We sell cookware to households and want a stovetop pressure cooker of our own, for families of four to six.
They cook on gas or plain electric hobs; induction is not needed.

1. We expect to sell 200,000 a year. The packed cooker should cost us no more than 20 euros at the factory gate.
2. It holds at least 7 litres to the brim. Our round steaming basket, 185 mm across, must drop straight in.
3. It fits a 460 mm cupboard shelf lengthways, handles included. Empty, it weighs no more than 3.2 kg.
4. It cooks at 80 kPa above the air outside, within 10 kPa either way, without the cook adjusting anything. It must come up to pressure on hobs that deliver from 1.2 to 2 kW.
5. The lid goes on one way only. With the hands on the handles, one movement of no more than 150 mm closes it, and the cook feels a definite end both when closing and when opening.
6. If the lid is not fully closed, no more than 5 kPa may build up. While more than 5 kPa remains inside, the lid must stay shut against 100 N at the cook's hand.
7. If the normal steam outlet blocks, two further releases, independent of each other, must open by themselves, both below 300 kPa.
8. The lid must stay on at 400 kPa, even if the cooker is scrap afterwards.
9. It is carried with two hands when two thirds full, and the handles can be held without a cloth.
10. Acid dishes must not taste of metal, and burnt food must wipe off.
11. The pressure regulator and the main seal come off by hand for washing. The regulator must not drop off while the cooker is being carried.

## Design

**What the numbers ask for**

A 200 mm bore takes the 185 mm basket and leaves room for rivet heads inside. A pot 270 mm high then holds 8.1 L. Two thirds of that is 5.4 L, so the loaded cooker weighs about 8.3 kg.

At 81 kPa, with steam reaching out to a radius of about 106 mm inside the seal, the lid is pushed up by 0.081 × π × 106² = 2.9 kN. A 2 kW hob makes at most about 0.9 g/s of steam. For the hand that forces the lid I take 120 N, a fifth over the brief.

**A lid that closes in one short movement**

An oval lid that seals from inside needs no lugs, but it has to be tipped in. With an 8 mm seat round a 185 mm opening, the pot would also grow to about 220 mm the long way.

I choose an outer lid that turns under lugs. Four lugs with the same share of the rim would need about 39 degrees, or 173 mm at the handle's end. Six need 26 degrees, or 115 mm.

One lid lug is only 16.5 degrees long and matches a narrow gap in the pot's flange, so the lid goes on one way. A tab curled 3.3 mm higher than its neighbouring lug runs in another gap and stops the turn at both ends.

**Aluminium, 3 mm thick**

A stainless pot could be thinner, but it needs a bonded base to spread the heat. The cost aim rules that out. Pot and lid are therefore pressed from 5052 aluminium.

At 3 mm the two pressings weigh about 2.1 kg. At 4 mm they would add 0.7 kg and break the mass limit. Hoop stress is no issue: 0.081 × 101.5 / 3 = 2.7 MPa. The lugs decide.

Each carries about 480 N, some 6 mm from the middle of the skirt. On the shortest lid lug, counting only the 26 mm behind its lead-in, that gives 480 × 6.1 / (26 × 3² / 6) = 75 MPa. The lid is left hard from drawing, so its skirt yields only at about 190 MPa. The pot is softened by baking its coating, to about 90 MPa; I estimate 45 MPa in its lugs, to be tested.

The lid's lugs are tabs of its own skirt, curled inward. A welded lug ring would be another pressing and another operation, against the cost aim.

**One ring that seals and lets go**

A silicone ring of 70 Shore A has one lip under the lid's shoulder and one on the pot's rounded rim. Steam enters between them and presses both harder. The skirt backs the ring except at a window 33 by 11 mm. At about 200 kPa, by estimate, the ring bulges there until its lower lip leaves the rim. This is the last release, and it costs only a hole.

**Regulating by weight**

A spring valve needs setting; a weight needs only its mass and its seat. On a 4 mm seat, 104 g gives 0.104 × 9.81 / 12.57 = 0.081 MPa. A 6 mm seat would need 234 g for the same pressure.

A steel core carries the sealing cone, and a phenolic cap turns the steam downward. A wire clip ends the lift at 2.5 mm and lets go at a firm pull. The nut under the vent has two side inlets, in case food covers its end.

**A lid that cannot cook half shut**

A small float in the lid vents while it hangs and seals when it rises. A sprung slide in the upper handle governs it. Until the lid is almost shut, a pot lug holds the slide 3 to 5 mm out, and the slide's hood covers the float. The steam then leaves through two 3.7 mm ports. The pot's wall loses about 0.2 of the 2 kW, which leaves 0.8 g/s, and that costs about 3 kPa through 21.5 mm².

In the last degree or so of the turn the hood's hole comes over the float, which can rise 5.5 mm. It now blocks the slide, and the slide blocks the lid. Turning back with 120 N puts an estimated 220 N on the float. The slide is glass-filled PPS for that load in hot steam.

The float and its seal weigh about 2 g over an 8.2 mm bore, so they drop at about 0.4 kPa, friction aside.

**A relief valve without a spring**

A red PPSU pin plugs a thin lip in a silicone body. I estimate that its bead slips through at 140 to 175 kPa. The pin rises 5 mm and stays up until the cook presses it back. Two mouldings cost less than a spring valve of several turned pieces.

The valve leans 21 degrees towards the helper handle, so bare it would blow at an arm reaching across the lid. A die-cast cap is therefore riveted over it. Its walls stand towards both handles, and nearly all the steam leaves at the two sides, under edges that end about 4 mm above the lid. Each opening has about 70 mm², against 26 mm² at most through the lip, so the cap doesn't hold the steam back. A stalk on the pin passes through the cap with 0.6 mm of play all round. It stands about 1 mm out at rest and 6 mm after a blow, and there the cook presses it back.

**Handles and reach**

Two long handles would make the cooker 508 mm long. One long handle, split between lid and pot, and a short helper give 415 mm. All are phenolic, for heat. A pad on the lower half keeps the closing gap from pinching fingers.

**Making 200,000 a year**

- The pot takes three draws, because its blank is about 2.4 times its diameter. It is then trimmed, pierced and coated. The lid needs one draw and a restrike.
- Handles and cap are pressed in phenolic, which asks for draft and cored heavy places; the handles' screws run in metal threads. Ring and valve body are pressed in silicone; their undercuts must strip.
- Slide and safety pin are injection-moulded, and the brackets and the relief valve's guard die-cast. The float's seal is cut from sheet.
- Vent pipe, nut, core, float and housing are turned from bar. The seal pin is cold-headed; clip and spring are formed from wire.
- Screws, spring washers, rivets, threaded inserts, O-rings and the float's thin nut are bought.

**Order of assembly**

Rivet the brackets to the pot and screw on its two handles. Fit vent and relief valve to the lid, rivet the guard over the valve, and fit the float. Hang the slide in the skirt, put the spring on it, lower the upper handle, with its inserts already in, over both and screw it on from inside. Tuck in the ring. Assemble the weight, check its mass, close the lid and push the weight on.

**Check against the brief**

1. Volume: the processes suit 200,000 a year, but cycle times and the number of tools have yet to be worked out. Cost: not costed, which must be done before tooling. Aluminium, curled lugs and the springless valve serve it; the turned weight core and the relief valve's guard work against it, as will stronger lugs.
2. Met: 8.1 L, and 193 mm clear between the inner rivet heads.
3. Met: 415 mm and 2.9 kg.
4. Pressure: 81 kPa by calculation as the weight lifts, but not yet shown to stay under 90. A seat bore 0.1 mm off shifts it by 4 kPa, and what the steam of 2 kW loses in the vent comes on top. Both have to be worked out and measured, and the core's mass corrected to suit. Rising on 1.2 kW is to be tested; the float needs an estimated 0.65 kW of steam, so a very low flame only vents.
5. Met: one position, 115 mm, two stops.
6. To be tested: under 4 kPa estimated with the lid part shut. With the float up, the lid gives about 1 degree and then rests on slide and float; their strength under the 220 N has to be calculated as well.
7. To be tested on first mouldings. The valve is estimated at 140 to 175 kPa and the window at 165 to 280 kPa. The ranges overlap, and both depend on rubber hardness and lip length.
8. Not met by calculation. By the stresses above, the pot's lugs begin to yield at about 160 kPa, twice the working pressure, and bend right through at about 1.5 × 160 = 240 kPa, perhaps before the window opens. At 400 kPa the lid's shortest lug, at 75 × 400 / 81 = 370 MPa, is past its yield too. Before release, pot and lid must be made stronger at rim and lugs within 3.2 kg, and the lid loaded to 400 kPa. The pot's lugs need 400 / 240 = 1.7 times their strength. Sheet of 4 mm throughout would give that but is too heavy, so a reinforcement of the rim and lugs alone has to be worked out; the model doesn't have it yet. A cooker whose window has blown must be inspected, and its ring put back.
9. Carrying strength and handle temperature: to be tested.
10. Met for a pot up to two thirds full, where food touches only the non-stick coating. The rivet heads, from 15 mm above that level, and the lid's underside are bare aluminium; acid splashes and drips from them are to be tested.
11. Met for washing: ring and weight come off by hand. How firmly the clip holds the weight during carrying is to be tested.

Other weak spots:

- The float leans with the dome, so its head passes fully through the hood only on the loaded side. It also stays below the handle's top, and the cook must look into the hole to see it.
- The relief valve's guard sends the steam low over the lid to both sides, where a hand could still meet it. Through the play round the stalk, about 13 mm², a little also blows up towards the helper handle. Before release, a trial blow must show that the steam spares hands and arms, and that the pin rises freely through the guard.
- The pot's flat foot is only 120 mm across, which slows it on solid electric plates. If it doesn't come up to pressure on one of 1.2 kW, the foot must be made wider.

design.py (build123d, millimetres) builds the pieces and their assembly, and ends with product, the parts list, where each made piece names the folder of its shop programs. Its other words: bodies: what moves as one, the first standing still; joins: how the copies of a body hold; joints: a tree, each at 0 in the pose drawn; after: joints that move first; holds_by: the pair that keeps a setting, or hand, or load; stops: copies that meet at the end of a range; followers: pushed along until they touch; springs: their two ends; order: each copy with the way it comes from, and how far; show: about six seconds of the product at work; comes_out: pulls right out; in_place: wound, tied or threaded where it sits; carries: the load of its use; yearly: how many are made in a year; spec: the ratings, loads, sizes and flows of such a product; turn: leaves its place by turning.

FILE: design.py
"""Stovetop pressure cooker, 80 kPa: twist-lock lid, weighted regulator, float lock, safety valve and gasket window."""
from functools import cache
from math import asin, cos, degrees, pi, radians, sin, sqrt, tan

from build123d import *


# Pot. Heights of the lid and the handles count from its rim.
sheet = 3
pot_r, rim_z = 103, 270
base_r, bilge_h = 60, 65
rim_r, rim_bend, pot_lug_r, lug_corner = 106.2, 3, 111, 1.5
ear_r, ear_slope = 113, 3  # an ear on each lug centres the skirt, and falls off over so many degrees
ramp_angle, ramp_play = 33, 0.8  # the ramp pushes the lock slide from half a degree of turn on

# Bayonet, in degrees from the long handle. The lug beside the handle is short: only it passes the narrow gap before the ramp,
# so the lid goes on one way. The end of the lug at the back is curled higher, into the flange's gap, and stops the turn both ways.
lugs, first_lug, lid_lug_arc, notch_arc = 6, 30, 25, 32
twist, gap_play, stop_arc, stop_play, lid_lift = 26, 1, 4, 0.1, 60
stop_lug, key_lug, key_arc = 150, 330, 16.5
lug_arcs = {angle: {stop_lug: lid_lug_arc - stop_arc, key_lug: key_arc}.get(angle, lid_lug_arc) for angle in range(first_lug, 360, 360 // lugs)}

# Lid
lid_r, skirt_z, shoulder_z = 116.5, -13, 17
wall_r, dome_r, dome_radius, crown_z, crown_flat_r = 105, 102, 168, 68, 8
knuckle, foot_bend, shoulder_bend = 12, 3, 5.5
lid_lug_r, lug_bend, lug_play, lead_in = 106.8, sheet, 0.3, 1.5
notch_z, notch_slope, notch_corner = -3, 3, 2.2
window_angle, window_w, window_h, window_z = -120, 33, 11, 7
skirt_r = lid_r - sheet
dome_centre = crown_z - sqrt(dome_radius**2 - crown_flat_r**2)
dome_z = dome_centre + sqrt(dome_radius**2 - dome_r**2)
lug_top = -sheet - lug_play
tab_length = pi / 2 * (lug_bend + sheet / 2) + skirt_r - lug_bend - lid_lug_r
notch_half, tab_half = lid_r * sin(radians(notch_arc / 2)), skirt_r * sin(radians(lid_lug_arc / 2))

# Sealing ring
ring_grip, ring_throat, ring_heel, ring_root_z = 0.3, 106.3, 2.4, 3.4
ring_groove_r, ring_groove_w, ring_web_z, ring_web = 110.3, 1.5, 8.2, 3.6
ring_rib_r, ring_rib_t = 99.5, 2.8

# Vent pipe, M10 x 1; like the float housing it clamps metal on metal round an O-ring
valve_thread, valve_pitch, valve_hole, valve_af, cord = 10, 1, 10.2, 16, 1.5
gland_leg, spigot_h = 1.4 * cord, 0.8 * cord

# Regulator, heights from the crown: 104 g on the 4 mm seat holds 81 kPa
hex_af, hex_h, collar_d, collar_h = 14, 9, 11, 3
pipe_d, pipe_h, pipe_tail, neck_d, neck_z, vent_bore = 8, 44, 18, 7, 22, 4
vent_nut_h, vent_nut_depth, vent_nut_thread, vent_nut_relief, inlet_d, inlet_z = 24, 21, 16.5, 4, 3, 18.8
plain_shank = sheet + gland_leg + 0.5
cap_z, cap_d, cap_top_d, cap_h, cap_round, cap_wall = 19, 38, 32, 60.5, 5, 3
seam_z, seam_r, seam_step = 43.5, 17.3, 0.2
core_z, core_d, core_flange_h = 21, 24, 16.5
core_holes, core_hole_d, core_hole_r = 6, 3.5, 9
core_bore, core_neck_d, core_neck_h, outlet_d = 8.2, 14, 36.5, 4
stub_d, stub_h, relief_d, relief_h, boss_drill, boss_tap = 6, 14, 4.6, 2, 17.5, 15.5  # M6
needle_d, needle_head_d, needle_head_h, needle_tip_d, needle_shank = 4, 6.5, 2, 1, 7
clip_wire, clip_r, clip_arc, clip_z, groove_d, groove_w = 0.7, 4.2, 310, 3.5, 9.7, 0.9  # the wire's centre lies behind the groove's lip
weight_lift, knurl, clip_slope = 2.5, 0.1, 20  # the pipe's tip and shoulder open the clip at this angle
needle_z = pipe_h + (needle_head_d - vent_bore) / 2 + needle_head_h
needle_hole = needle_z - core_z + needle_shank + 0.75
tip_h, shoulder_h = (step / tan(radians(clip_slope)) for step in (1, (pipe_d - neck_d) / 2))
clip_reach = ((clip_r - neck_d / 2) * cos(radians(clip_slope)) - clip_wire / 2) / sin(radians(clip_slope))
neck_top, boss_z = core_z + clip_z + weight_lift - clip_reach, core_z + core_neck_h - cap_z

# Safety valve, heights from the lid's skin: at 140 to 175 kPa the pin's bead slips through the lip of the body (60 Shore A)
safety_r, grommet_d, grommet_h, button_d = 61, 20, 2.5, 9.5
safety_hole, grommet_grip, grommet_bore, grommet_foot, foot_d, foot_bore = 12, 0.15, 8.6, 5.5, 16, 6.6
lip_d, lip_t, button_z = 5.8, 1, 0.8
safety_seat_d, bead_d, safety_stem_w, safety_rib_t, safety_lift, barb_w = 6, 7.2, 5.4, 1.5, 5, 10
safety_tilt = degrees(asin(safety_r / dome_radius))
safety_z = dome_centre + dome_radius * cos(radians(safety_tilt))

# Float, square to the dome and pointing at the handle's hole; heights from the lid's skin.
# Held down, its ports vent the steam of 2 kW into the pot at under 4 kPa; free, it rises on 0.65 kW of steam.
sight_x, sight_d = 86, 9.5
float_tilt, housing_thread, housing_hole, housing_af, spigot_d = 26.5, 12, 12.2, 18, 14  # M12 x 1
housing_h, housing_flange, housing_bore, thin_nut_h = 6.5, 4, 8.2, 6
float_d, float_head_d, float_head_h, float_bore, float_port, float_lift = 8, 9, 3.5, 6.5, 3.7, 5.5
seal_d, seal_bore, seal_t, seal_groove_d, float_foot = 14, 5.4, 2, 6, 1.5
housing_bottom, float_top = -sheet - spigot_h - housing_flange, housing_h + float_head_h
port_z, seal_z = housing_bottom - float_lift / 2, housing_bottom - float_lift - seal_t
float_place = Pos(0, 0, dome_centre) * Rot(0, float_tilt, 0) * Pos(0, 0, sqrt(dome_radius**2 - housing_hole**2 / 4))

# Lock slide: a shoe that reaches through the skirt, a web in the handle, and a hood over the float.
# 120 N at the handle's end puts about 220 N on the raised float
lock_z, lock_stroke, lock_room, slide_play, slide_draft = 2, 5, 6, 0.2, 0.6
shoe_w, shoe_h, shoe_flat, keel_z, keel_slope, keel_slot = 9, 4.2, 4, -12, 25, 4.5
web_t, heel_x, hood_w, hood_t, hood_x, float_hole, float_gap = 3.5, 147, 16, 3, 71.5, 9.6, 0.6
tail_d, tail_length, collar_x, channel_w, lock_rib_t = 5, 22, 124, 12, 8
shoe_x, shoe_z, hood_inside = ear_r - lock_stroke, shoe_h / 2 - sheet, hood_w - 2 * hood_t
hood_z = (float_place * Pos(-float_head_d / 2, 0, float_top)).position.Z + float_gap
slide_top = hood_z + hood_t
channel_roof = slide_top + 0.3

# Lock spring: 0.84 N/mm, 4.2 N as fitted
spring_d, spring_wire, spring_coils, spring_free, spring_fitted = 7.5, 0.7, 8, 20, 15
rib_x = collar_x + spring_fitted

# Handles: rows of x, half width, bottom, parting line, top; the helper handle is drawn along +x too
upper_rows = [(60, 12, -13, -11, 60), (60.5, 16, -13, -11, 68), (72, 18.5, -13, -11, 70.5), (95, 20.5, -13, -11, 72), (118, 21, -13, -11, 72.5),
              (138, 21, -11.5, -9.5, 71.5), (152, 20.5, -5, -3, 70), (166, 19.5, 14, 16, 68.5), (188, 18, 25, 27, 64.5),
              (211, 17, 30.5, 32.5, 58.5), (233, 16, 28, 30, 54), (249, 15, 22.5, 24.5, 52), (254, 15, 20.5, 22.5, 51.5), (255, 12, 21.5, 22.5, 48)]
lower_rows = [(98, 20, -81, -22, -16), (112, 20.5, -75, -22, -16), (126, 21, -70, -21, -16), (139, 21, -48, -20, -15),
              (152, 20.5, -31, -15, -9.5), (167, 19.5, -16.5, 2, 8.5), (188, 18, -5, 13, 19.5),
              (211, 17, 0, 18, 25), (233, 16, -3.5, 15, 22.5), (249, 15, -12.5, 8, 17), (254, 15, -16, 5.5, 15), (255, 12, -12.5, 5.5, 12)]
helper_rows = [(98, 20, -85, -39, -30), (109, 21, -79, -39, -29), (121, 23, -74, -37, -24), (131, 25, -62, -31, -17),
               (141, 27, -35, -22, -12), (151, 27.5, -25, -18, -10), (164, 27, -27, -18, -13)]
upper_tip, helper_tip, handle_draft, pocket_draft = 254, 161, 1.2, 0.55
upper_panel, helper_panel, panel_depth = (118, 42, 10), (144, 8, 32), 0.5  # sunk fields on top: x, length, width
handle_wall, hollow_wall, lower_floor, rib_t, grip_ribs = 4.5, 9, -29, 5, (176, 211)
saddle_gap = 0.6  # the upper handle seats on the skirt alone, and clears the rest of the lid
pad_x, pad_z, pad_r = 249, 20.3, 14
skirt_screw_angle, skirt_screw_z, screw_hole_d, skirt_screw_length = 6.5, 2, 4.5, 12
insert_d, insert_h, insert_hole, insert_hole_depth = 6.5, 8, 6, 11  # slotted self-tapping M4 insert, with its pilot for thermosets

# Handle brackets
bracket_z, bracket_w, bracket_h, bracket_t, boss_d, boss_h = -53, 16, 41, 3, 11, 13
rivet_d, rivet_hole, rivet_pitch, handle_screw, seat_x = 5, 5.2, 26, 5, 121  # ISO 7045 M5 screw
rivet_sag = 0.1  # the inner head bridges the wall's curve
hollow_x = seat_x + (30 - bracket_z) * tan(radians(pocket_draft))

# Safety valve's guard: a cap with two feet, whose rivets stand so many degrees from the valve; heights from the lid's skin
guard_d, guard_wall, guard_h, guard_room, guard_edge, guard_hole, safety_stalk_d = 30, 2, 10, 8, 3.5, 7.4, 6
guard_foot, guard_foot_w, guard_seat = 7.5, 11, bracket_t + 0.04  # the rivets are those of the brackets
guard_feet = [Rot(0, 0, turn) * Pos(0, 0, -dome_radius) * Rot(0, guard_foot, 0) * Pos(0, 0, dome_radius) for turn in (0, 180)]

UP = (Align.CENTER, Align.CENTER, Align.MIN)
DOWN = (Align.CENTER, Align.CENTER, Align.MAX)
safety_place = Pos(-safety_r, 0, safety_z) * Rot(0, -safety_tilt, 0)
skirt_screw_places = [Rot(0, 0, side * skirt_screw_angle) * Pos(0, 0, skirt_screw_z) for side in (1, -1)]


def turned(*points):
    """A solid about Z from an outline of (radius, height)."""
    with BuildPart() as part:
        with BuildSketch(Plane.XZ):
            Polygon(*points, align=None)
        revolve()
    return part.part


def hexagon(af, height):
    """A hexagon on z = 0 with its corners chamfered at both ends."""
    with BuildPart() as part:
        with BuildSketch():
            RegularPolygon(af / 2, 6, major_radius=False)
        extrude(amount=height)
        face, c = af / 2 - 0.1, af / 10
        add(turned((0, 0), (face, 0), (face + c, c * 0.6), (face + c, height - c * 0.6), (face, height), (0, height)), mode=Mode.INTERSECT)
    return part.part


def ring(outside, bore, height):
    with BuildPart() as part:
        Cylinder(outside / 2, height, align=UP)
        Hole(bore / 2)
    return part.part


def drilled(d, depth, point=118):
    """What a drill takes out, going up from z = 0."""
    return turned((0, -1), (d / 2, -1), (d / 2, depth), (0, depth + d / 2 / tan(radians(point / 2))))


def round_corner(sketch, point, radius):
    fillet(sketch.vertices().sort_by_distance(point)[0], radius)


def polar(r, angle):
    return r * cos(radians(angle)), r * sin(radians(angle))


def pot_form(inset):
    """All that lies inside and above the pot's outer skin, moved in by inset."""
    r, flange, far = pot_r - inset, rim_z - sheet + inset, pot_r + 40
    with BuildPart() as form:
        with BuildSketch(Plane.XZ) as outline:
            with BuildLine():
                EllipticalCenterArc((base_r, bilge_h), r - base_r, bilge_h - inset, start_angle=270, arc_size=90)
                Polyline((r, bilge_h), (r, flange), (far, flange), (far, rim_z + 30), (0, rim_z + 30), (0, inset), (base_r, inset))
            make_face()
            round_corner(outline, (r, flange), rim_bend + inset)
        revolve()
    return form.part


def make_pot():
    ear_end = first_lug - lid_lug_arc / 2 - gap_play
    with BuildPart() as pot:
        add(pot_form(0))
        add(pot_form(sheet), mode=Mode.SUBTRACT)
        with BuildSketch() as flange:
            with PolarLocations(0, lugs):
                Polygon((0, 0), (2 * ear_r - pot_lug_r, 0), polar(2 * ear_r - pot_lug_r, ear_end - 2 * ear_slope), polar(pot_lug_r, ear_end), align=None)
            Circle(ear_r, mode=Mode.INTERSECT)
            Circle(pot_lug_r)
            for angle, arc in lug_arcs.items():
                start = angle - lid_lug_arc / 2
                if angle == stop_lug:
                    gap = start + arc, start + lid_lug_arc + twist
                else:
                    gap = start + twist - gap_play, start + arc + twist + gap_play
                Polygon((0, 0), *(polar(2 * pot_r, edge) for edge in gap), align=None, mode=Mode.SUBTRACT)
            with Locations(Pos(shoe_x, shoe_flat / 2 + ramp_play) * Rot(0, 0, -ramp_angle)):  # the ramp that works the lock
                Rectangle(8, 22, align=(Align.MIN, Align.CENTER), mode=Mode.SUBTRACT)
            Circle(rim_r)
            fillet([v for v in flange.vertices() if Vector(v).length > pot_lug_r - 0.01], lug_corner)
        extrude(amount=rim_z, mode=Mode.INTERSECT)
        with BuildSketch(Plane.YZ):
            with Locations((0, rim_z + bracket_z)), GridLocations(0, rivet_pitch, 1, 2):
                Circle(rivet_hole / 2)
        extrude(amount=lid_r, both=True, mode=Mode.SUBTRACT)
    return pot.part


def lid_form(inset):
    """All that lies under the lid's outer skin, moved in by inset."""
    depth = 80
    with BuildPart() as form:
        with BuildSketch(Plane.XZ) as outline:
            with BuildLine():
                RadiusArc((crown_flat_r, crown_z), (dome_r, dome_z), dome_radius)
                Polyline((dome_r, dome_z), (wall_r, shoulder_z), (lid_r, shoulder_z), (lid_r, shoulder_z - depth),
                         (-10, shoulder_z - depth), (-10, crown_z), (crown_flat_r, crown_z))
            make_face()
            round_corner(outline, (dome_r, dome_z), knuckle)
            round_corner(outline, (wall_r, shoulder_z), foot_bend)
            round_corner(outline, (lid_r, shoulder_z), shoulder_bend)
            if inset:
                offset(amount=-inset)
            split(bisect_by=Plane.YZ)
        revolve()
    return form.part


def notch_outline(angle):
    """What is cut from the skirt's edge round one lug, seen from outside; the tab that it leaves is curled in."""
    edge, tip = skirt_z - 3, lug_top + lug_bend - tab_length
    end = skirt_r * sin(radians(lug_arcs[angle] - lid_lug_arc / 2))
    stop = [(tab_half, tip - lug_top), (end, tip - lug_top)] if angle == stop_lug else []
    with BuildSketch() as notch:
        Polygon((-notch_half, edge), (notch_half, edge), (notch_half, skirt_z), (notch_half - notch_slope, notch_z),
                (tab_half if stop else end, notch_z), *stop, (end, tip), (-tab_half, tip), (-tab_half, notch_z),
                (notch_slope - notch_half, notch_z), (-notch_half, skirt_z), align=None)
        fillet(notch.vertices().group_by(Axis.Y)[-1], notch_corner)
    return notch.sketch


def lock_slot():
    """A T slot in the skirt, which guides the lock slide's shoe and keel."""
    with BuildSketch() as slot:
        with Locations((0, shoe_z)):
            SlotOverall(shoe_w + 2 * slide_play, shoe_h + 2 * slide_play)
            Rectangle(keel_slot, 15, align=(Align.CENTER, Align.MAX))
    return slot.sketch


def skirt_cuts():
    """The outlines that are cut from the skirt's edge, each with its angle."""
    return [(0, lock_slot()), *[(angle, notch_outline(angle)) for angle in lug_arcs]]


def skirt_plane(angle):
    return Plane.YZ.rotated((0, 0, angle)).offset(pot_r + 5)


def drawn_lid():
    """The lid as drawn and pierced, with its lugs still straight."""
    with BuildPart() as lid:
        add(lid_form(0))
        add(lid_form(sheet), mode=Mode.SUBTRACT)
        split(bisect_by=Plane.XY.offset(skirt_z))
        Hole(valve_hole / 2)
        for place, d in ((safety_place, safety_hole), (float_place, housing_hole), *[(safety_place * foot, rivet_hole) for foot in guard_feet]):
            with Locations(place):
                Cylinder(d / 2, 4 * sheet, mode=Mode.SUBTRACT)
        with BuildSketch(skirt_plane(window_angle)):
            with Locations((0, window_z)):
                RectangleRounded(window_w, window_h, 1)
        extrude(amount=15, mode=Mode.SUBTRACT)
        for angle, outline in skirt_cuts():
            extrude(skirt_plane(angle) * outline, amount=15, mode=Mode.SUBTRACT)
        with Locations([place * Pos(skirt_r, 0, 0) * Rot(0, -90, 0) for place in skirt_screw_places]):  # for ISO 10642 M4
            add(turned((0, 0.5), (0, -5), (2.25, -5), (2.25, -2.25), (5, 0.5)), mode=Mode.SUBTRACT)
    return lid.part


def curl(start, arc, top):
    """A tab of the skirt, lanced along its sides and curled in so that its upper face lies at top."""
    under, knee, root = top - sheet, skirt_r - lug_bend, top + lug_bend
    with BuildPart() as tab:
        with BuildSketch(Plane.XZ.rotated((0, 0, start))):
            with BuildLine():
                Polyline((knee, top), (lid_lug_r, top), (lid_lug_r, under), (knee, under))
                TangentArc((knee, under), (lid_r, root), tangent=(1, 0))
                Line((lid_r, root), (skirt_r, root))
                TangentArc((skirt_r, root), (knee, top), tangent=(0, -1))
            make_face()
        revolve(revolution_arc=arc)
    return tab.part


def make_lid():
    tabs = [(angle - lid_lug_arc / 2, arc, lug_top) for angle, arc in lug_arcs.items()]
    stop = (stop_lug + lid_lug_arc / 2 - stop_arc + stop_play, stop_arc - 2 * stop_play, 0)
    with BuildPart() as lid:
        add(drawn_lid())
        for start, arc, top in (*tabs, stop):  # side tools take the straight tabs and curl them in
            for height, margin in ((top + lug_bend, 0), (notch_z - 0.3, gap_play)):
                with BuildSketch(Plane.XZ.rotated((0, 0, start - margin))):
                    Polygon((pot_r, height), (lid_r + 1, height), (lid_r + 1, skirt_z), (pot_r, skirt_z), align=None)
                revolve(revolution_arc=arc + 2 * margin, mode=Mode.SUBTRACT)
        add([curl(*tab) for tab in (*tabs, stop)])
        for start, _, top in tabs:  # a coined lead-in of 1 in 4 draws the lid down
            with BuildSketch(Plane.YZ.rotated((0, 0, start)).offset(pot_lug_r + 1)):
                Polygon((-4, top - lead_in - 1), (4 * lead_in + 4, top + 1), (-4, top + 1), align=None)
            extrude(amount=-8, mode=Mode.SUBTRACT)
    return lid.part


def make_sealing_ring():
    """70 Shore A; each lip is drawn about 1 into its face. The back bulges 2 into the window at 80 kPa, and at about 200 kPa
    the lower lip, whose root clears the window's sill, leaves the rim. The heel keeps an open lid from sinking."""
    roof, back = shoulder_z - sheet, skirt_r + ring_grip
    with BuildPart() as seal:
        with BuildSketch(Plane.XZ) as section:
            Polygon((back, ring_heel + 1), (back, roof - 2), (112.5, roof - 0.2), (108, roof - 0.1), (104, roof + 2.2), (103, roof + 0.2),
                    (ring_throat, 10.8), (ring_throat, 5.5), (101.7, -0.3), (103.2, -2.1), (108, ring_root_z), (112, ring_heel), align=None)
            with Locations((ring_rib_r, ring_web_z)):
                Rectangle(ring_groove_r - ring_rib_r, ring_rib_t, align=(Align.MIN, Align.CENTER))  # the rib stiffens the ring across the window
            with Locations((ring_groove_r, ring_web_z - ring_web / 2 - 5), (ring_groove_r, ring_web_z + ring_web / 2 + 5)):
                Rectangle(ring_groove_w, 10, mode=Mode.SUBTRACT)  # the grooves even out the wall
            fillet(section.vertices(), 0.6)
        revolve()
    return seal.part


def make_vent_pipe():
    r, neck, step = pipe_d / 2, neck_d / 2, (pipe_d - neck_d) / 2
    with BuildPart() as pipe:
        add(hexagon(hex_af, hex_h))
        add(turned((0, -pipe_tail), (valve_thread / 2 - 0.7, -pipe_tail), (valve_thread / 2, 0.7 - pipe_tail), (valve_thread / 2, hex_h),  # M10 x 1
                   (collar_d / 2, hex_h), (collar_d / 2, hex_h + collar_h), (r, hex_h + collar_h + (collar_d - pipe_d) / 2),
                   (r, neck_z - 2 * step), (neck, neck_z), (neck, neck_top), (r, neck_top + shoulder_h), (r, pipe_h - tip_h), (r - 1, pipe_h), (0, pipe_h)))
        Hole(vent_bore / 2)
    return pipe.part


def make_o_ring(bore):
    return Torus((bore + cord) / 2, cord / 2)


def make_vent_nut():
    with BuildPart() as nut:  # hangs from z = 0
        with Locations((0, 0, -vent_nut_h)):
            add(hexagon(valve_af, vent_nut_h))
        Cylinder((valve_thread - valve_pitch) / 2, vent_nut_depth, align=DOWN, mode=Mode.SUBTRACT)
        Cylinder(valve_thread / 2, vent_nut_thread, align=DOWN, mode=Mode.SUBTRACT)  # M10 x 1
        Cylinder(valve_hole / 2, vent_nut_relief, align=DOWN, mode=Mode.SUBTRACT)
        Cone(valve_thread / 2, valve_thread / 2 + gland_leg, gland_leg, align=DOWN, mode=Mode.SUBTRACT)  # presses the O-ring on lid and plain shank
        Hole(vent_bore / 2)
        with Locations((0, 0, -inlet_z)):
            Cylinder(inlet_d / 2, 2 * valve_af, rotation=(90, 0, 0), mode=Mode.SUBTRACT)
    return nut.part


def make_weight_core():
    r, neck, stub, top = core_d / 2, core_neck_d / 2, stub_d / 2, core_neck_h + stub_h
    with BuildPart() as core:
        add(turned((0, 0), (r - 0.5, 0), (r, 0.5), (r, core_flange_h - 0.5), (r - 0.5, core_flange_h), (neck, core_flange_h),
                   (neck, core_neck_h), (relief_d / 2, core_neck_h), (relief_d / 2, core_neck_h + relief_h), (stub, core_neck_h + relief_h),
                   (stub, top - 0.7), (stub - 0.7, top), (0, top)))
        Cylinder(core_bore / 2, needle_z - core_z, align=UP, mode=Mode.SUBTRACT)
        add(drilled(needle_d, needle_hole, 140), mode=Mode.SUBTRACT)
        with Locations((0, 0, clip_z)):
            Cylinder(groove_d / 2, groove_w, mode=Mode.SUBTRACT)
        with PolarLocations(core_hole_r, core_holes):
            Hole(core_hole_d / 2)
        with Locations((0, 0, pipe_h - core_z)):
            Cylinder(outlet_d / 2, core_d, rotation=(90, 0, 0), mode=Mode.SUBTRACT)
    return core.part


def seal_pin_outline():
    r, head = (needle_d + knurl) / 2, needle_head_d / 2
    tip = -needle_head_h - (needle_head_d - needle_tip_d) / 2
    return [(0, tip), (needle_tip_d / 2, tip), (head, -needle_head_h), (head, 0), (r, 0), (r, needle_shank - 0.5), (r - 0.3, needle_shank), (0, needle_shank)]


def make_seal_pin():
    return turned(*seal_pin_outline())  # knurled shank

def make_weight_clip():
    with BuildPart() as clip:
        with BuildSketch(Plane.XZ):
            with Locations((clip_r, 0)):
                Circle(clip_wire / 2)
        revolve(revolution_arc=clip_arc)
    return clip.part


def moulded_weight_cap():
    r, top_r = cap_d / 2, cap_top_d / 2
    with BuildPart() as cap:
        with BuildSketch(Plane.XZ) as outline:
            with BuildLine():
                Polyline((0, cap_h), (0, 0), (r, 0), (r - 0.1, 2))
                RadiusArc((r - 0.1, 2), (seam_r, seam_z), -800)
                Polyline((seam_r, seam_z), (seam_r - seam_step, seam_z), (top_r, cap_h - 1.5))
                TangentArc((0, cap_h), (top_r, cap_h - 1.5), tangent=(1, 0))
            make_face()
            round_corner(outline, (top_r, cap_h), cap_round)
            round_corner(outline, (r, 0), 1)
        revolve()
        with BuildPart(mode=Mode.SUBTRACT):
            Cone(r - cap_wall, top_r - cap_wall, cap_h - cap_wall - 1, align=UP)
            with Locations((0, 0, boss_z)):  # boss for the core's thread
                Cone(core_neck_d / 2, core_neck_d / 2 + 0.5, cap_h - boss_z, align=UP, mode=Mode.SUBTRACT)
                Cone(2.2, 1.9, boss_drill - 2, align=UP)
            with BuildSketch(Plane.XY.offset(2)):  # ribs round the core
                with PolarLocations(core_d / 2 + 0.9, 4):
                    Rectangle(6, 1.6, align=(Align.MIN, Align.CENTER))
            extrude(amount=cap_h, taper=-pocket_draft, mode=Mode.SUBTRACT)
    return cap.part

def make_weight_cap():
    with BuildPart() as cap:
        add(moulded_weight_cap())
        with Locations((0, 0, boss_z)):  # tapped M6
            add(drilled(stub_d - 1, boss_drill), mode=Mode.SUBTRACT)
            Cylinder(stub_d / 2, boss_tap, align=UP, mode=Mode.SUBTRACT)
    return cap.part


def make_safety_body():
    r, bore, neck, well, lip = grommet_d / 2, grommet_bore / 2, safety_hole / 2 + grommet_grip, button_d / 2 + 0.5, lip_d / 2
    with BuildPart() as body:
        with BuildSketch(Plane.XZ) as section:
            Polygon((foot_bore / 2, -grommet_foot), (foot_d / 2 - 1.5, -grommet_foot), (foot_d / 2, -sheet - 1.5), (foot_d / 2, -sheet - 0.1),
                    (neck, -sheet + 0.1), (neck, -0.2), (r, -0.5), (r, grommet_h - 0.7), (well, grommet_h), (well, button_z),
                    (lip, button_z), (lip, button_z - lip_t), (bore, button_z - lip_t - 0.4), align=None)  # the lip
            round_corner(section, (r, grommet_h), 1)
        revolve()
    return body.part


def make_safety_pin():
    head, seat, bead, stem, barb = button_d / 2, safety_seat_d / 2, bead_d / 2, safety_stem_w / 2, barb_w / 2
    edge, bead_z, barb_z = button_z + 1.6, button_z - lip_t - 0.9, -grommet_foot - safety_lift
    stalk, top = safety_stalk_d / 2, guard_h + 0.5  # the stalk reaches through the guard, to be pressed back
    with BuildPart() as pin:
        with BuildSketch(Plane.XZ):
            with BuildLine():
                TangentArc((0, top + 0.8), (stalk, top), tangent=(1, 0))
                Polyline((stalk, top), (stalk, edge), (head, edge), (head, button_z), (seat, button_z), (seat, bead_z + 0.8), (bead, bead_z),
                         (bead, bead_z - 0.5), (stem - 0.5, bead_z - 1.1), (0, bead_z - 1.1), (0, top + 0.8))
            make_face()
        revolve()
        with BuildSketch(Plane.XZ) as blade:  # crossed ribs guide the lifted pin and let the steam by; a barb keeps it captive
            Polygon((stem, bead_z), (-stem, bead_z), (-stem, barb_z), (-barb, barb_z), (-barb, barb_z - 1), (-1.5, barb_z - 3.5),
                    (1.5, barb_z - 3.5), (barb, barb_z - 1), (barb, barb_z), (stem, barb_z), align=None)
            fillet([v for v in blade.vertices() if v.Y < barb_z + 0.1], 0.4)
        extrude(amount=safety_rib_t / 2, both=True)
        with Locations((0, 0, bead_z)):
            Box(safety_rib_t, safety_stem_w, bead_z - barb_z, align=DOWN)
    return pin.part


def make_safety_guard():
    """A cap over the safety valve: its walls face the handles, and the steam leaves under the raised edges between them."""
    r, room, hole = guard_d / 2, guard_d / 2 - guard_wall, guard_hole / 2
    with BuildPart() as guard:
        with BuildSketch(Plane.XY.offset(-4)):
            RectangleRounded(2 * dome_radius * sin(radians(guard_foot)) + guard_foot_w, guard_foot_w, 4)
        extrude(amount=8, taper=2)
        with Locations([foot * Pos(0, 0, guard_seat) for foot in guard_feet]):  # flat seats for the rivets
            Box(30, 30, 10, align=UP, mode=Mode.SUBTRACT)
        add(turned((0, -4), (r, -4), (r - 0.4, guard_h - 1.5), (r - 1.9, guard_h), (0, guard_h)))
        add(turned((0, -5), (room, -5), (room - 0.4, guard_room), (hole, guard_room), (hole - 0.1, guard_h + 1), (0, guard_h + 1)), mode=Mode.SUBTRACT)
        with BuildSketch(Plane.XZ):
            Polygon((-9.3, -5), (9.3, -5), (9, guard_edge), (-9, guard_edge), align=None)
        extrude(amount=guard_d, both=True, mode=Mode.SUBTRACT)
        with Locations((0, 0, -dome_radius)):  # the lid's dome
            Sphere(dome_radius, mode=Mode.SUBTRACT)
        with Locations(guard_feet):
            Cylinder(rivet_hole / 2, 20, mode=Mode.SUBTRACT)
    return guard.part


def make_float_housing():
    r = housing_thread / 2
    with BuildPart() as housing:
        with Locations((0, 0, housing_bottom)):
            add(hexagon(housing_af, housing_flange))
        add(turned((0, housing_bottom), (spigot_d / 2, housing_bottom), (spigot_d / 2, -sheet), (r, -sheet),
                   (r, housing_h - 0.7), (r - 0.7, housing_h), (0, housing_h)))  # M12 x 1
        Hole(housing_bore / 2)
    return housing.part


def make_float():
    r, head, groove, top, foot = float_d / 2, float_head_d / 2, seal_groove_d / 2, float_top, seal_z - float_foot
    with BuildPart() as pin:
        add(turned((0, foot), (r - 0.7, foot), (r, foot + 0.7), (r, seal_z), (groove, seal_z), (groove, seal_z + seal_t), (r, seal_z + seal_t),
                   (r, housing_h), (head, housing_h), (head, top - 0.3), (head - 0.3, top), (0, top)))
        with Locations((0, 0, port_z)):
            Cylinder(float_bore / 2, top - port_z, align=UP, mode=Mode.SUBTRACT)
            Cylinder(float_port / 2, 2 * float_d, rotation=(90, 0, 0), mode=Mode.SUBTRACT)
    return pin.part


def make_float_seal():
    return ring(seal_d, seal_bore, seal_t)


def by_float(out, up):
    """x and z of a point that is given from the float's axis and from the lid's skin."""
    point = (float_place * Pos(out, 0, up)).position
    return point.X, point.Z


def hood_outline():
    """The hood's side in x and z: its lower edge clears the float's housing, and its back leans like the float."""
    corner = by_float(hood_w / 2, housing_h + 0.8)
    front = corner[1] + (corner[0] - hood_x) * tan(radians(float_tilt))
    back = corner[0] + (slide_top - corner[1]) * tan(radians(float_tilt))
    return [(hood_x, slide_top), (hood_x, front), corner, (back, slide_top)]


def hood_room():
    """The hood's hollow and the hole that the float rises through; one side core forms both."""
    with BuildPart() as room:
        with BuildSketch(Plane(float_place)):
            with Locations((hood_inside / 2 + 0.2, 0)):
                RectangleRounded(30, hood_inside + 0.4, 1, align=(Align.MAX, Align.CENTER))
        extrude(amount=20, taper=slide_draft)
        split(bisect_by=Plane.XY.offset(hood_z), keep=Keep.BOTTOM)
        with Locations(float_place):
            Cylinder(float_hole / 2, 20, align=UP)
    return room.part


def slide_body():
    hood, keel_x = hood_outline(), shoe_x + (-sheet - keel_z) * tan(radians(keel_slope))
    waist, keel, back = (lid_r, shoulder_z + 2), [(keel_x, keel_z), (lid_r + 2, keel_z)], [(collar_x, lock_z + spring_d), (heel_x, slide_top - 12)]
    web = [hood[3], by_float(hood_w / 2 - 1, housing_h + 2), by_float(hood_w / 2 + 4, housing_h + 0.8), waist,
           (lid_r, shoe_z), (shoe_x, shoe_z), (shoe_x, -sheet), *keel, (collar_x, -sheet), *back, (heel_x, slide_top)]
    with BuildPart() as slide:
        with BuildSketch(Plane.YZ.offset(shoe_x)):
            with Locations((0, shoe_z)):
                SlotOverall(shoe_w, shoe_h)
        extrude(amount=collar_x - shoe_x)
        with Locations(Pos(shoe_x, shoe_flat / 2) * Rot(0, 0, -ramp_angle), Pos(shoe_x, -shoe_flat / 2) * Rot(0, 0, ramp_angle)):
            Box(5, 20, 20, align=(Align.MAX, Align.CENTER, Align.CENTER), mode=Mode.SUBTRACT)  # its flanks lie flat on the pot's ramp
        with BuildSketch(Plane.XZ) as side:  # the keel's slope rides over a lug as the lid is set on
            Polygon(*web, align=None)
            for corner in (waist, *keel, *back):
                round_corner(side, corner, 2)
        extrude(amount=web_t / 2, both=True)
        with BuildSketch(Plane.XZ):
            Polygon(*hood, align=None)
        extrude(amount=hood_w / 2, both=True, taper=slide_draft)
        with Locations(Pos(collar_x, 0, lock_z) * Rot(0, 90, 0)):  # the tail carries the spring, and is longer than it
            add(turned((0, 0), (tail_d / 2, 0), (tail_d / 2, tail_length - 1), (tail_d / 2 - 0.7, tail_length), (0, tail_length)))
    return slide.part


def make_lock_slide():
    with BuildPart() as slide:
        add(slide_body())
        add(hood_room(), mode=Mode.SUBTRACT)
    return slide.part


def make_spring():
    return ring(spring_d, spring_d - 2 * spring_wire, spring_fitted)


def arch(x, half, parting, crest, full):
    """Half a handle's section, from side to side over its crest; it leaves the parting line with draft. full: 2 round, 3 squarer."""
    rise = (crest - parting) / (1 - 0.25**full)
    corner = half - abs(rise) * tan(radians(handle_draft))
    return Edge.make_bezier((x, half, parting), *[(x, corner, parting + rise)] * full, *[(x, -corner, parting + rise)] * full, (x, -half, parting))


def smoothed(rows):
    """The rows with their corners cut twice, so that a loft through them can't ripple."""
    for _ in range(2):
        cuts = [tuple(a + (b - a) * k for a, b in zip(p, q)) for p, q in zip(rows, rows[1:]) for k in (0.25, 0.75)]
        rows = [rows[0], *cuts[1:-1], rows[-1]]
    return rows


def lofted(rows, above, below):
    return Solid.make_loft([Wire([arch(x, half, parting, top, above), arch(x, half, parting, bottom, below)])
                            for x, half, bottom, parting, top in smoothed(rows)])


def handle_body(rows, above, below, tip):
    """The outer form of a handle, with a crowned and drafted end."""
    parting = rows[-1][3]
    with BuildPart() as body:
        add(lofted(rows, above, below))
        add(turned((0, parting - 120), (tip - 4, parting - 120), (tip, parting), (tip - 4, parting + 120), (0, parting + 120)), mode=Mode.INTERSECT)
    return body.part


def pocket(start, end, width, floor, way, corner=3):
    """A drafted pocket from x = start to end that opens from its floor downward (way -1) or upward (1)."""
    plane = Plane(((start + end) / 2, 0, floor), x_dir=(1, 0, 0), z_dir=(0, 0, way))
    with BuildPart() as room:
        with BuildSketch(plane):
            RectangleRounded(end - start, width, corner)
        extrude(amount=125)
        draft(room.faces().sort_by(Axis.Z)[1:-1], plane, -pocket_draft)
    return room.part


def drafted_floor(x, z, floor):
    """Where a pocket's wall stands at its floor, if it is to pass through x at height z."""
    return x + abs(floor - z) * tan(radians(pocket_draft))


def sunk_panel(body, x, length, width):
    """The body with a shallow field that follows its top."""
    with BuildPart() as field:
        with BuildSketch(Plane.XY.offset(body.bounding_box().max.Z + 1)):
            with Locations((x, 0)):
                RectangleRounded(length, width, 3)
        extrude(amount=-12)
        add(body.moved(Pos(0, 0, -panel_depth)), mode=Mode.SUBTRACT)
    return body - field.part


@cache
def upper_rooms():
    """What is cored from below: the lid's room, rooms for the float's nut and head, the slide's hood, channel and slot, and the grip"""
    inner = lofted([(x, half - handle_wall, bottom - 9, bottom - 8, top - handle_wall) for x, half, bottom, _, top in upper_rows[4:]], 3, 2)
    hood_end, channel_end = hood_outline()[3][0] + lock_room, 2 * rib_x - drafted_floor(rib_x, lock_z, channel_roof)
    with BuildPart() as saddle:
        add(lid_form(-saddle_gap))
        Cylinder(lid_r, 200, mode=Mode.INTERSECT)
    with BuildPart() as spring_lead:  # it squeezes the spring as the handle is set down
        with BuildSketch(Plane.XZ):
            Polygon((rib_x - 1, lock_z - 2), (rib_x - 1, skirt_z), (rib_x + 9, skirt_z), align=None)
        extrude(amount=channel_w / 2 - 1, both=True)
    return [saddle.part,
            pocket(hood_x - 7, hood_x + 18, housing_af + 4, hood_z - 1, -1, 10),
            pocket(hood_x + 4.5, sight_x, float_head_d + 1, channel_roof + 2, -1, 4),
            pocket(hood_x - 1, hood_end, hood_w + 0.5, channel_roof, -1, 0.5),
            pocket(hood_end - 3, channel_end, channel_w, channel_roof, -1, 1),
            pocket(rib_x - 3, heel_x + 2 * lock_room, web_t + 0.6, channel_roof, -1, 0.5),
            spring_lead.part,
            *[inner & pocket(start, end, 50, 75, -1)
              for start, end in ((rib_x + lock_rib_t, grip_ribs[0]), (grip_ribs[0] + rib_t, grip_ribs[1]), (grip_ribs[1] + rib_t, upper_tip - 8))]]


def sight_hole():
    return turned((0, 0), (sight_d / 2 - 0.1, 0), (sight_d / 2 + 0.2, 20), (0, 20)).moved(Pos(sight_x, 0, channel_roof))


@cache
def upper_body():
    return sunk_panel(handle_body(upper_rows, 3, 3, upper_tip), *upper_panel)


def lower_body():
    with BuildPart() as pad:  # a squeezed upper handle lands on it, so that the gap can't shut and pinch
        with BuildSketch(Plane.XZ.shift_origin((pad_x, 0, pad_z - pad_r))):
            Polygon((-3.5, 0), (3.5, 0), (1, pad_r), (-1, pad_r), align=None)
        revolve(axis=Axis((0, 0, pad_z - pad_r), (1, 0, 0)))
        split(bisect_by=Plane.XY.offset(pad_z - pad_r / 2 - 1))
    return handle_body(lower_rows, 3, 3, upper_tip) + pad.part


@cache
def helper_body():
    return sunk_panel(handle_body(helper_rows, 2, 3, helper_tip), *helper_panel)


def make_upper_handle():
    with BuildPart() as handle:
        add(upper_body())
        for room in (*upper_rooms(), sight_hole()):
            add(room, mode=Mode.SUBTRACT)
        with Locations([place * Pos(lid_r, 0, 0) * Rot(0, 90, 0) for place in skirt_screw_places]):
            add(drilled(insert_hole, insert_hole_depth), mode=Mode.SUBTRACT)
    return handle.part


def bracket_plate(grow):
    with BuildSketch(Plane.YZ.offset(pot_r - 1)) as outline:
        with Locations((0, bracket_z)):
            RectangleRounded(bracket_w + 2 * grow, bracket_h + 2 * grow, 4 + grow)
    return outline.sketch


@cache
def bracket_room():
    """The side core of both pot handles: the pot's wall, the bracket's pocket and the screw hole"""
    with BuildPart() as room:
        Cylinder(pot_r, 260)
        extrude(bracket_plate(0.3), amount=1 + bracket_t + 3.5, taper=1)
        with Locations(Pos(pot_r, 0, bracket_z) * Rot(0, 90, 0)):
            Cone(boss_d / 2 + 0.9, boss_d / 2 + 0.2, boss_h, align=UP)
            Cylinder(2.75, seat_x - pot_r + 0.5, align=UP)
    return room.part


def hollow(rows, spans):
    """Coring, open below, under a pot handle; it starts at the screw's seat"""
    inner = lofted([(x, half - hollow_wall, -101, -100, top - handle_wall - 1) for x, half, _, _, top in rows], 3, 2)
    return [inner & pocket(start, end, 60, 30, -1) for start, end in spans]


@cache
def lower_rooms():
    under = hollow(lower_rows, [(hollow_x, grip_ribs[0]), (grip_ribs[0] + rib_t, grip_ribs[1]), (grip_ribs[1] + rib_t, upper_tip - 9)])
    return [pocket(pot_r + 5, seat_x - 5, 22, lower_floor, 1), *under]


def make_lower_handle():
    with BuildPart() as handle:
        add(lower_body())
        for room in (bracket_room(), *lower_rooms()):
            add(room, mode=Mode.SUBTRACT)
    return handle.part


@cache
def helper_room():
    return hollow(helper_rows, [(hollow_x, helper_tip - 10)])[0]


def make_helper_handle():
    with BuildPart() as handle:
        add(helper_body())
        for room in (bracket_room(), helper_room()):
            add(room, mode=Mode.SUBTRACT)
    return handle.part


def bracket_body():
    with BuildPart() as bracket:
        extrude(bracket_plate(0), amount=1 + bracket_t, taper=3)
        with Locations(Pos(pot_r, 0, bracket_z) * Rot(0, 90, 0)):
            Cone(boss_d / 2 + 0.4, boss_d / 2 - 0.1, boss_h, align=UP)
        fillet(bracket.edges().filter_by(GeomType.CIRCLE).sort_by_distance((pot_r + bracket_t, 0, bracket_z))[0], 0.7)
        Cylinder(pot_r, 200, mode=Mode.SUBTRACT)
    return bracket.part


def make_bracket():
    with BuildPart() as bracket:
        add(bracket_body())
        with BuildSketch(Plane.YZ.offset(pot_r - 1)):
            with Locations((0, bracket_z)):
                Circle(handle_screw / 2)  # M5
                with GridLocations(0, rivet_pitch, 1, 2):
                    Circle(rivet_hole / 2)
        extrude(amount=boss_h + 1, mode=Mode.SUBTRACT)
    return bracket.part


def make_rivet():
    grip = sheet + bracket_t + rivet_sag
    with BuildPart() as rivet:
        with BuildSketch(Plane.XZ):
            with BuildLine():
                TangentArc((0, 3), (4.37, 0), tangent=(1, 0))
                Polyline((4.37, 0), (rivet_d / 2, 0), (rivet_d / 2, -grip), (4.37, -grip))
                TangentArc((0, -grip - 3), (4.37, -grip), tangent=(1, 0))
                Line((0, 3), (0, -grip - 3))
            make_face()
        revolve()
    return rivet.part


def make_handle_screw():
    return turned((0, -16), (1.9, -16), (2.5, -15.4), (2.5, 0), (4.75, 0), (4.75, 1.7), (2.85, 3.7), (0, 3.7))


def make_spring_washer():
    return ring(10, 5.3, 0.5)


def make_skirt_screw():
    return turned((0, -skirt_screw_length), (1.6, -skirt_screw_length), (2, 0.4 - skirt_screw_length), (2, -2.48), (4.48, 0), (0, 0))


def make_insert():
    return ring(insert_d, 4, insert_h)


def make_float_nut():
    with BuildPart() as nut:
        add(hexagon(housing_af, thin_nut_h))
        Hole(housing_thread / 2)
    return nut.part


if __name__ == "__main__":
    rim = Pos(0, 0, rim_z)
    crown, seat, outward = rim * Pos(0, 0, crown_z), rim * float_place, Rot(0, 90, 0)
    sides = [rim, rim * Rot(0, 0, 180)]
    bracket, rivet, spring_washer = make_bracket(), make_rivet(), make_spring_washer()
    handle_screw_part, skirt_screw, insert = make_handle_screw(), make_skirt_screw(), make_insert()
    under_lid = Pos(0, 0, -sheet - spigot_h / 2)
    rivet_places = [side * Pos(pot_r + bracket_t, 0, bracket_z + k * rivet_pitch / 2) * outward for side in sides for k in (1, -1)]
    rivet_places += [rim * safety_place * foot * Pos(0, 0, guard_seat) for foot in guard_feet]
    assembly = Compound(children=[
        make_pot(),  # Pot-1
        *[side * bracket for side in sides],  # Bracket
        *[place * rivet for place in rivet_places],  # Rivet
        sides[0] * make_lower_handle(),  # Lower handle-1
        sides[1] * make_helper_handle(),  # Helper handle-1
        *[side * Pos(seat_x, 0, bracket_z) * outward * spring_washer for side in sides],  # Spring washer
        *[side * Pos(seat_x + 0.5, 0, bracket_z) * outward * handle_screw_part for side in sides],  # Handle screw
        rim * make_lid(),  # Lid-1
        rim * make_sealing_ring(),  # Sealing ring-1
        crown * make_vent_pipe(),  # Vent pipe-1
        crown * under_lid * make_o_ring(valve_thread),  # Vent O-ring-1
        crown * Pos(0, 0, -sheet) * make_vent_nut(),  # Vent nut-1
        crown * Pos(0, 0, core_z) * make_weight_core(),  # Weight core-1
        crown * Pos(0, 0, needle_z) * make_seal_pin(),  # Seal pin-1
        crown * Pos(0, 0, core_z + clip_z) * make_weight_clip(),  # Weight clip-1
        crown * Pos(0, 0, cap_z) * make_weight_cap(),  # Weight cap-1
        rim * safety_place * make_safety_body(),  # Safety valve body-1
        rim * safety_place * make_safety_pin(),  # Safety pin-1
        rim * safety_place * make_safety_guard(),  # Safety guard-1
        seat * under_lid * make_o_ring(spigot_d),  # Float O-ring-1
        seat * make_float_housing(),  # Float housing-1
        seat * make_float_nut(),  # Float nut-1
        seat * make_float(),  # Float-1
        seat * Pos(0, 0, seal_z) * make_float_seal(),  # Float seal-1
        rim * make_upper_handle(),  # Upper handle-1
        rim * make_lock_slide(),  # Lock slide-1
        rim * Pos(collar_x, 0, lock_z) * outward * make_spring(),  # Spring-1
        *[rim * place * Pos(skirt_r, 0, 0) * Rot(0, -90, 0) * skirt_screw for place in skirt_screw_places],  # Skirt screw
        *[rim * place * Pos(lid_r, 0, 0) * outward * insert for place in skirt_screw_places],  # Insert
    ])


def made(folder, material, finish, **more):
    return {"folder": folder, "material": material, "finish": finish, **more}


def thread(male, d, pitch, start, end):
    return [{"male": male, "d": d, "pitch": pitch, "from": start, "to": end}]


X, Z, MINUS_X, MINUS_Z = [1, 0, 0], [0, 0, 1], [-1, 0, 0], [0, 0, -1]
top_z, phenolic, stainless = rim_z + crown_z, "#232327 plastic", {"material": "stainless steel 304", "finish": "stainless steel"}
safety_axis = [-sin(radians(safety_tilt)), 0, cos(radians(safety_tilt))]
float_axis = [sin(radians(float_tilt)), 0, cos(radians(float_tilt))]
under_float = [-v for v in float_axis]
under_guard = [[-sin(radians(tilt)), 0, -cos(radians(tilt))] for tilt in (guard_foot - safety_tilt, -guard_foot - safety_tilt)]
screw_axes = [[*polar(-1, side * skirt_screw_angle), 0] for side in (1, -1)]


def at(place, z, y=0):
    return list((Pos(0, 0, rim_z) * place * Pos(0, y, z)).position)


product = {
    "name": "Pressure cooker",

    "yearly": 200000,
    "pieces": {
        "Pot": made("pot", "aluminium 5052-H32", "#101015 paint"),
        "Lid": made("lid", "aluminium 5052-H32", "polished aluminium"),
        "Sealing ring": made("sealing_ring", "silicone", "#b4b4b4 plastic"),  # the finish is the bare grey silicone
        "Bracket": made("bracket", "aluminium A380", "aluminium",
                        threads=thread(False, handle_screw, 0.8, [pot_r + boss_h, 0, bracket_z], [pot_r, 0, bracket_z])),
        "Lower handle": made("lower_handle", "bakelite", phenolic),
        "Upper handle": made("upper_handle", "bakelite", phenolic),
        "Helper handle": made("helper_handle", "bakelite", phenolic),
        "Vent pipe": made("vent_pipe", "stainless steel 303", "stainless steel",
                          threads=thread(True, valve_thread, valve_pitch, [0, 0, -pipe_tail], [0, 0, -plain_shank])),
        "Vent nut": made("vent_nut", "aluminium 6061-T6", "aluminium",
                         threads=thread(False, valve_thread, valve_pitch, [0, 0, -vent_nut_relief], [0, 0, -vent_nut_thread])),
        "Weight core": made("weight_core", "stainless steel 303", "stainless steel",
                            threads=thread(True, stub_d, 1, [0, 0, core_neck_h + stub_h], [0, 0, core_neck_h + relief_h])),
        "Seal pin": made("seal_pin", "stainless steel 304", "stainless steel"),
        "Weight clip": made("weight_clip", "stainless spring steel 301", "stainless steel", flexible=True),
        "Weight cap": made("weight_cap", "bakelite", phenolic, threads=thread(False, stub_d, 1, [0, 0, boss_z], [0, 0, boss_z + boss_tap])),
        "Safety valve body": made("safety_body", "silicone", "black rubber"),
        "Safety pin": made("safety_pin", "PPSU", "#c8323c plastic"),
        "Safety guard": made("safety_guard", "aluminium A380", "aluminium"),
        "Float housing": made("float_housing", "aluminium 6061-T6", "aluminium",
                              threads=thread(True, housing_thread, valve_pitch, [0, 0, housing_h], [0, 0, -1])),
        "Float": made("float", "aluminium 6061-T6", "aluminium"),
        "Float seal": made("float_seal", "silicone", "white rubber"),
        "Lock slide": made("lock_slide", "PPS-GF40", "black plastic"),
        "Spring": made("spring", "stainless steel 304", "stainless steel"),  # hard-drawn spring wire
        "Rivet": {"bought": "RIVET 5x6.1", "material": "aluminium 5052-H32", "finish": "aluminium"},
        "Handle screw": {"bought": "ISO7045 M5x16", **stainless},
        "Spring washer": {"bought": "DIN137 M5", **stainless},
        "Skirt screw": {"bought": "ISO10642 M4x12", **stainless},
        "Insert": {"bought": "self-tapping threaded insert M4, 6.5 x 8", "material": "brass C360", "finish": "brass", "grams": 1.3,
                   "threads": thread(True, insert_d, -0.75, [0, 0, insert_h], [0, 0, 0]) + thread(False, 4, 0.7, [0, 0, 0], [0, 0, insert_h])},
        "Float nut": {"bought": "ISO4035 M12x1", **stainless},  # with the fine pitch it is sold as DIN 439
        "Vent O-ring": {"bought": "ORING 10x1.5", "material": "silicone", "finish": "white rubber"},
        "Float O-ring": {"bought": "ORING 14x1.5", "material": "silicone", "finish": "white rubber"},
    },
    "bodies": {
        "pot": ["Pot-1"],
        "ring": ["Sealing ring-1"],
        "lid": ["Lid-1", "Vent pipe-1", "Vent O-ring-1", "Float O-ring-1", "Vent nut-1", "Safety valve body-1", "Safety guard-1", "Rivet-5", "Rivet-6", "Float housing-1",
                "Float nut-1", "Upper handle-1", "Spring-1", "Skirt screw-1", "Skirt screw-2", "Insert-1", "Insert-2"],
        "weight": ["Weight core-1", "Seal pin-1", "Weight clip-1", "Weight cap-1"],
        "float": ["Float-1", "Float seal-1"],
        "slide": ["Lock slide-1"],
        "safety pin": ["Safety pin-1"],
    },

    "joins": [["Seal pin-1", "Weight core-1", "press"], ["Weight clip-1", "Weight core-1", "snap"],
              ["Weight cap-1", "Weight core-1", "glue"]],  # screwed on, with a locking compound for 200 C in the thread
    "joints": [
        {"name": "lift", "type": "slide", "on": "pot", "moves": "ring", "at": [0, 0, rim_z], "axis": Z, "range": [0, lid_lift],
         "after": {"twist": twist}, "comes_out": True, "holds_by": "hand"},
        {"name": "twist", "type": "hinge", "on": "ring", "moves": "lid", "at": [0, 0, rim_z], "axis": Z, "range": [0, twist],
         "holds_by": ["Sealing ring-1", "Lid-1"]},  # the ring's friction on the pot's rim holds it
        # The weight also spins freely, and a firm pull takes it off past the clip
        {"name": "weight", "type": "slide", "on": "lid", "moves": "weight", "at": [0, 0, top_z + pipe_h], "axis": Z, "range": [0, weight_lift], "holds_by": "load"},
        {"name": "float", "type": "slide", "on": "lid", "moves": "float", "at": at(float_place, 0), "axis": float_axis, "range": [0, float_lift], "holds_by": "load"},
        {"name": "lock", "type": "slide", "on": "lid", "moves": "slide", "at": [collar_x, 0, rim_z + lock_z], "axis": X, "range": [0, lock_room]},
        {"name": "relief", "type": "slide", "on": "lid", "moves": "safety pin", "at": at(safety_place, 0), "axis": safety_axis, "range": [0, safety_lift],
         "holds_by": ["Safety pin-1", "Safety valve body-1"]},
    ],
    "stops": [
        {"joint": "twist", "at": 0, "between": ["Lid-1", "Pot-1"]},
        {"joint": "twist", "at": twist, "between": ["Lid-1", "Pot-1"]},
        {"joint": "weight", "at": 0, "between": ["Seal pin-1", "Vent pipe-1"]},
        {"joint": "weight", "at": weight_lift, "between": ["Weight clip-1", "Vent pipe-1"]},
        {"joint": "float", "at": 0, "between": ["Float-1", "Float housing-1"]},
        {"joint": "float", "at": float_lift, "between": ["Float seal-1", "Float housing-1"]},
        {"joint": "lock", "at": 0, "between": ["Lock slide-1", "Lid-1"]},
        {"joint": "lock", "at": lock_room, "between": ["Lock slide-1", "Upper handle-1"]},
        {"joint": "relief", "at": 0, "between": ["Safety pin-1", "Safety valve body-1"]},
        {"joint": "relief", "at": safety_lift, "between": ["Safety pin-1", "Safety valve body-1"]},
    ],
    "followers": [{"joint": "lock", "between": ["Lock slide-1", "Pot-1"], "toward": -1}],
    "springs": [{"copy": "Spring-1", "from": ["slide", [collar_x, 0, rim_z + lock_z]], "to": ["lid", [rib_x, 0, rim_z + lock_z]]}],
    "order": [
        {"put": ["Pot-1"]},
        {"put": ["Bracket-1"], "from": X, "travel": 30},
        {"put": ["Bracket-2"], "from": MINUS_X, "travel": 30},
        {"put": ["Rivet-1", "Rivet-2"], "from": MINUS_X, "travel": 20},
        {"put": ["Rivet-3", "Rivet-4"], "from": X, "travel": 20},
        {"put": ["Lower handle-1"], "from": X, "travel": 30},
        {"put": ["Spring washer-1"], "from": X, "travel": 50},
        {"put": ["Handle screw-1"], "from": X, "travel": 60},
        {"put": ["Helper handle-1"], "from": MINUS_X, "travel": 30},
        {"put": ["Spring washer-2"], "from": MINUS_X, "travel": 50},
        {"put": ["Handle screw-2"], "from": MINUS_X, "travel": 60},
        {"group": "handle", "steps": [
            {"put": ["Upper handle-1"]},
            {"put": ["Insert-1"], "from": screw_axes[0], "travel": 12},
            {"put": ["Insert-2"], "from": screw_axes[1], "travel": 12}]},
        {"group": "cover", "steps": [
            {"put": ["Lid-1"]},
            {"put": ["Vent pipe-1"], "from": Z, "travel": 25},
            {"put": ["Vent O-ring-1"], "from": MINUS_Z, "travel": 90},
            {"put": ["Vent nut-1"], "from": MINUS_Z, "travel": 90},
            {"put": ["Safety valve body-1"], "from": safety_axis, "travel": 20},
            {"put": ["Safety pin-1"], "from": safety_axis, "travel": 25},
            {"put": ["Safety guard-1"], "from": safety_axis, "travel": 30},
            {"put": ["Rivet-5"], "from": under_guard[0], "travel": 20},
            {"put": ["Rivet-6"], "from": under_guard[1], "travel": 20},
            {"group": "housing", "steps": [{"put": ["Float housing-1"]}, {"put": ["Float O-ring-1"], "from": Z, "travel": 20}]},
            {"put": ["@housing"], "from": under_float, "travel": 80},
            {"put": ["Float nut-1"], "from": float_axis, "travel": 25},
            {"put": ["Float-1"], "from": float_axis, "travel": 35},
            {"put": ["Float seal-1"], "from": under_float, "travel": 60},
            {"put": ["Lock slide-1"], "from": X, "travel": 50},  # it hangs in the skirt's slot until the handle covers it
            {"put": ["Spring-1"], "from": X, "travel": 30},
            {"put": ["@handle"], "from": Z, "travel": 90},
            {"put": ["Skirt screw-1"], "from": screw_axes[0], "travel": 25},
            {"put": ["Skirt screw-2"], "from": screw_axes[1], "travel": 25},
            {"put": ["Sealing ring-1"], "from": MINUS_Z, "travel": 40}]},
        {"put": ["@cover"], "turn": {"at": [0, 0, rim_z], "axis": Z, "angle": twist}, "from": Z, "travel": 60},  # the lock slide gives way on a lug
        {"group": "regulator", "steps": [
            {"put": ["Weight core-1"]},
            {"put": ["Seal pin-1"], "from": MINUS_Z, "travel": 45},
            {"put": ["Weight clip-1"], "in_place": "opened"},  # the wire ring is pinched, and opens in its groove
            {"put": ["Weight cap-1"], "from": Z, "travel": 50}]},
        {"put": ["@regulator"], "from": Z, "travel": 40},
    ],
    "show": [
        {"move": {"twist": twist}, "seconds": 1},
        {"move": {"lift": lid_lift}, "seconds": 1},
        {"move": {"lift": 0}, "seconds": 1},
        {"move": {"twist": 0}, "seconds": 1},
        {"move": {"float": float_lift}, "seconds": 0.5},
        *[{"move": {"weight": lift}, "seconds": 0.25} for lift in (weight_lift, 0) * 3],
        {"move": {"float": 0}, "seconds": 0.5},
    ],
    "carries": [{"on": ["Pot-1"], "newtons": 53}],  # two thirds full
    "spec": {
        "size": [415, 233, 417],
        "grams": 2900,
        "loads": [{"in": "Pot-1", "bar": 0.8}, {"in": "Lid-1", "bar": 0.8}, {"joint": "twist", "newtons": 120},
                  {"on": "Lower handle-1", "newtons": 40, "way": Z, "at": [200, 0, rim_z]}, {"on": "Helper handle-1", "newtons": 50, "way": Z, "at": [-150, 0, rim_z - 25]}],
        "flows": [{"of": "steam", "bar": 0.8, "in": [0, 0, top_z - 40], "out": [core_hole_r, 0, top_z + core_z + 8], "bore": 2.5,
                   "open": {"weight": weight_lift, "float": float_lift}, "shut": {"weight": 0, "float": float_lift}},
                  {"of": "steam", "bar": 1.6, "in": [0, 0, top_z - 40], "out": at(safety_place, grommet_h - 0.5, button_d / 2 - 0.75), "bore": 1,
                   "open": {"relief": safety_lift, "float": float_lift}, "shut": {"relief": 0, "float": float_lift}},
                  {"of": "steam", "bar": 0.04, "in": [0, 0, top_z - 40], "out": at(float_place, housing_h + 2), "bore": float_port - 0.5,
                   "open": {"float": 0}, "shut": {"float": float_lift}}],
    },
}
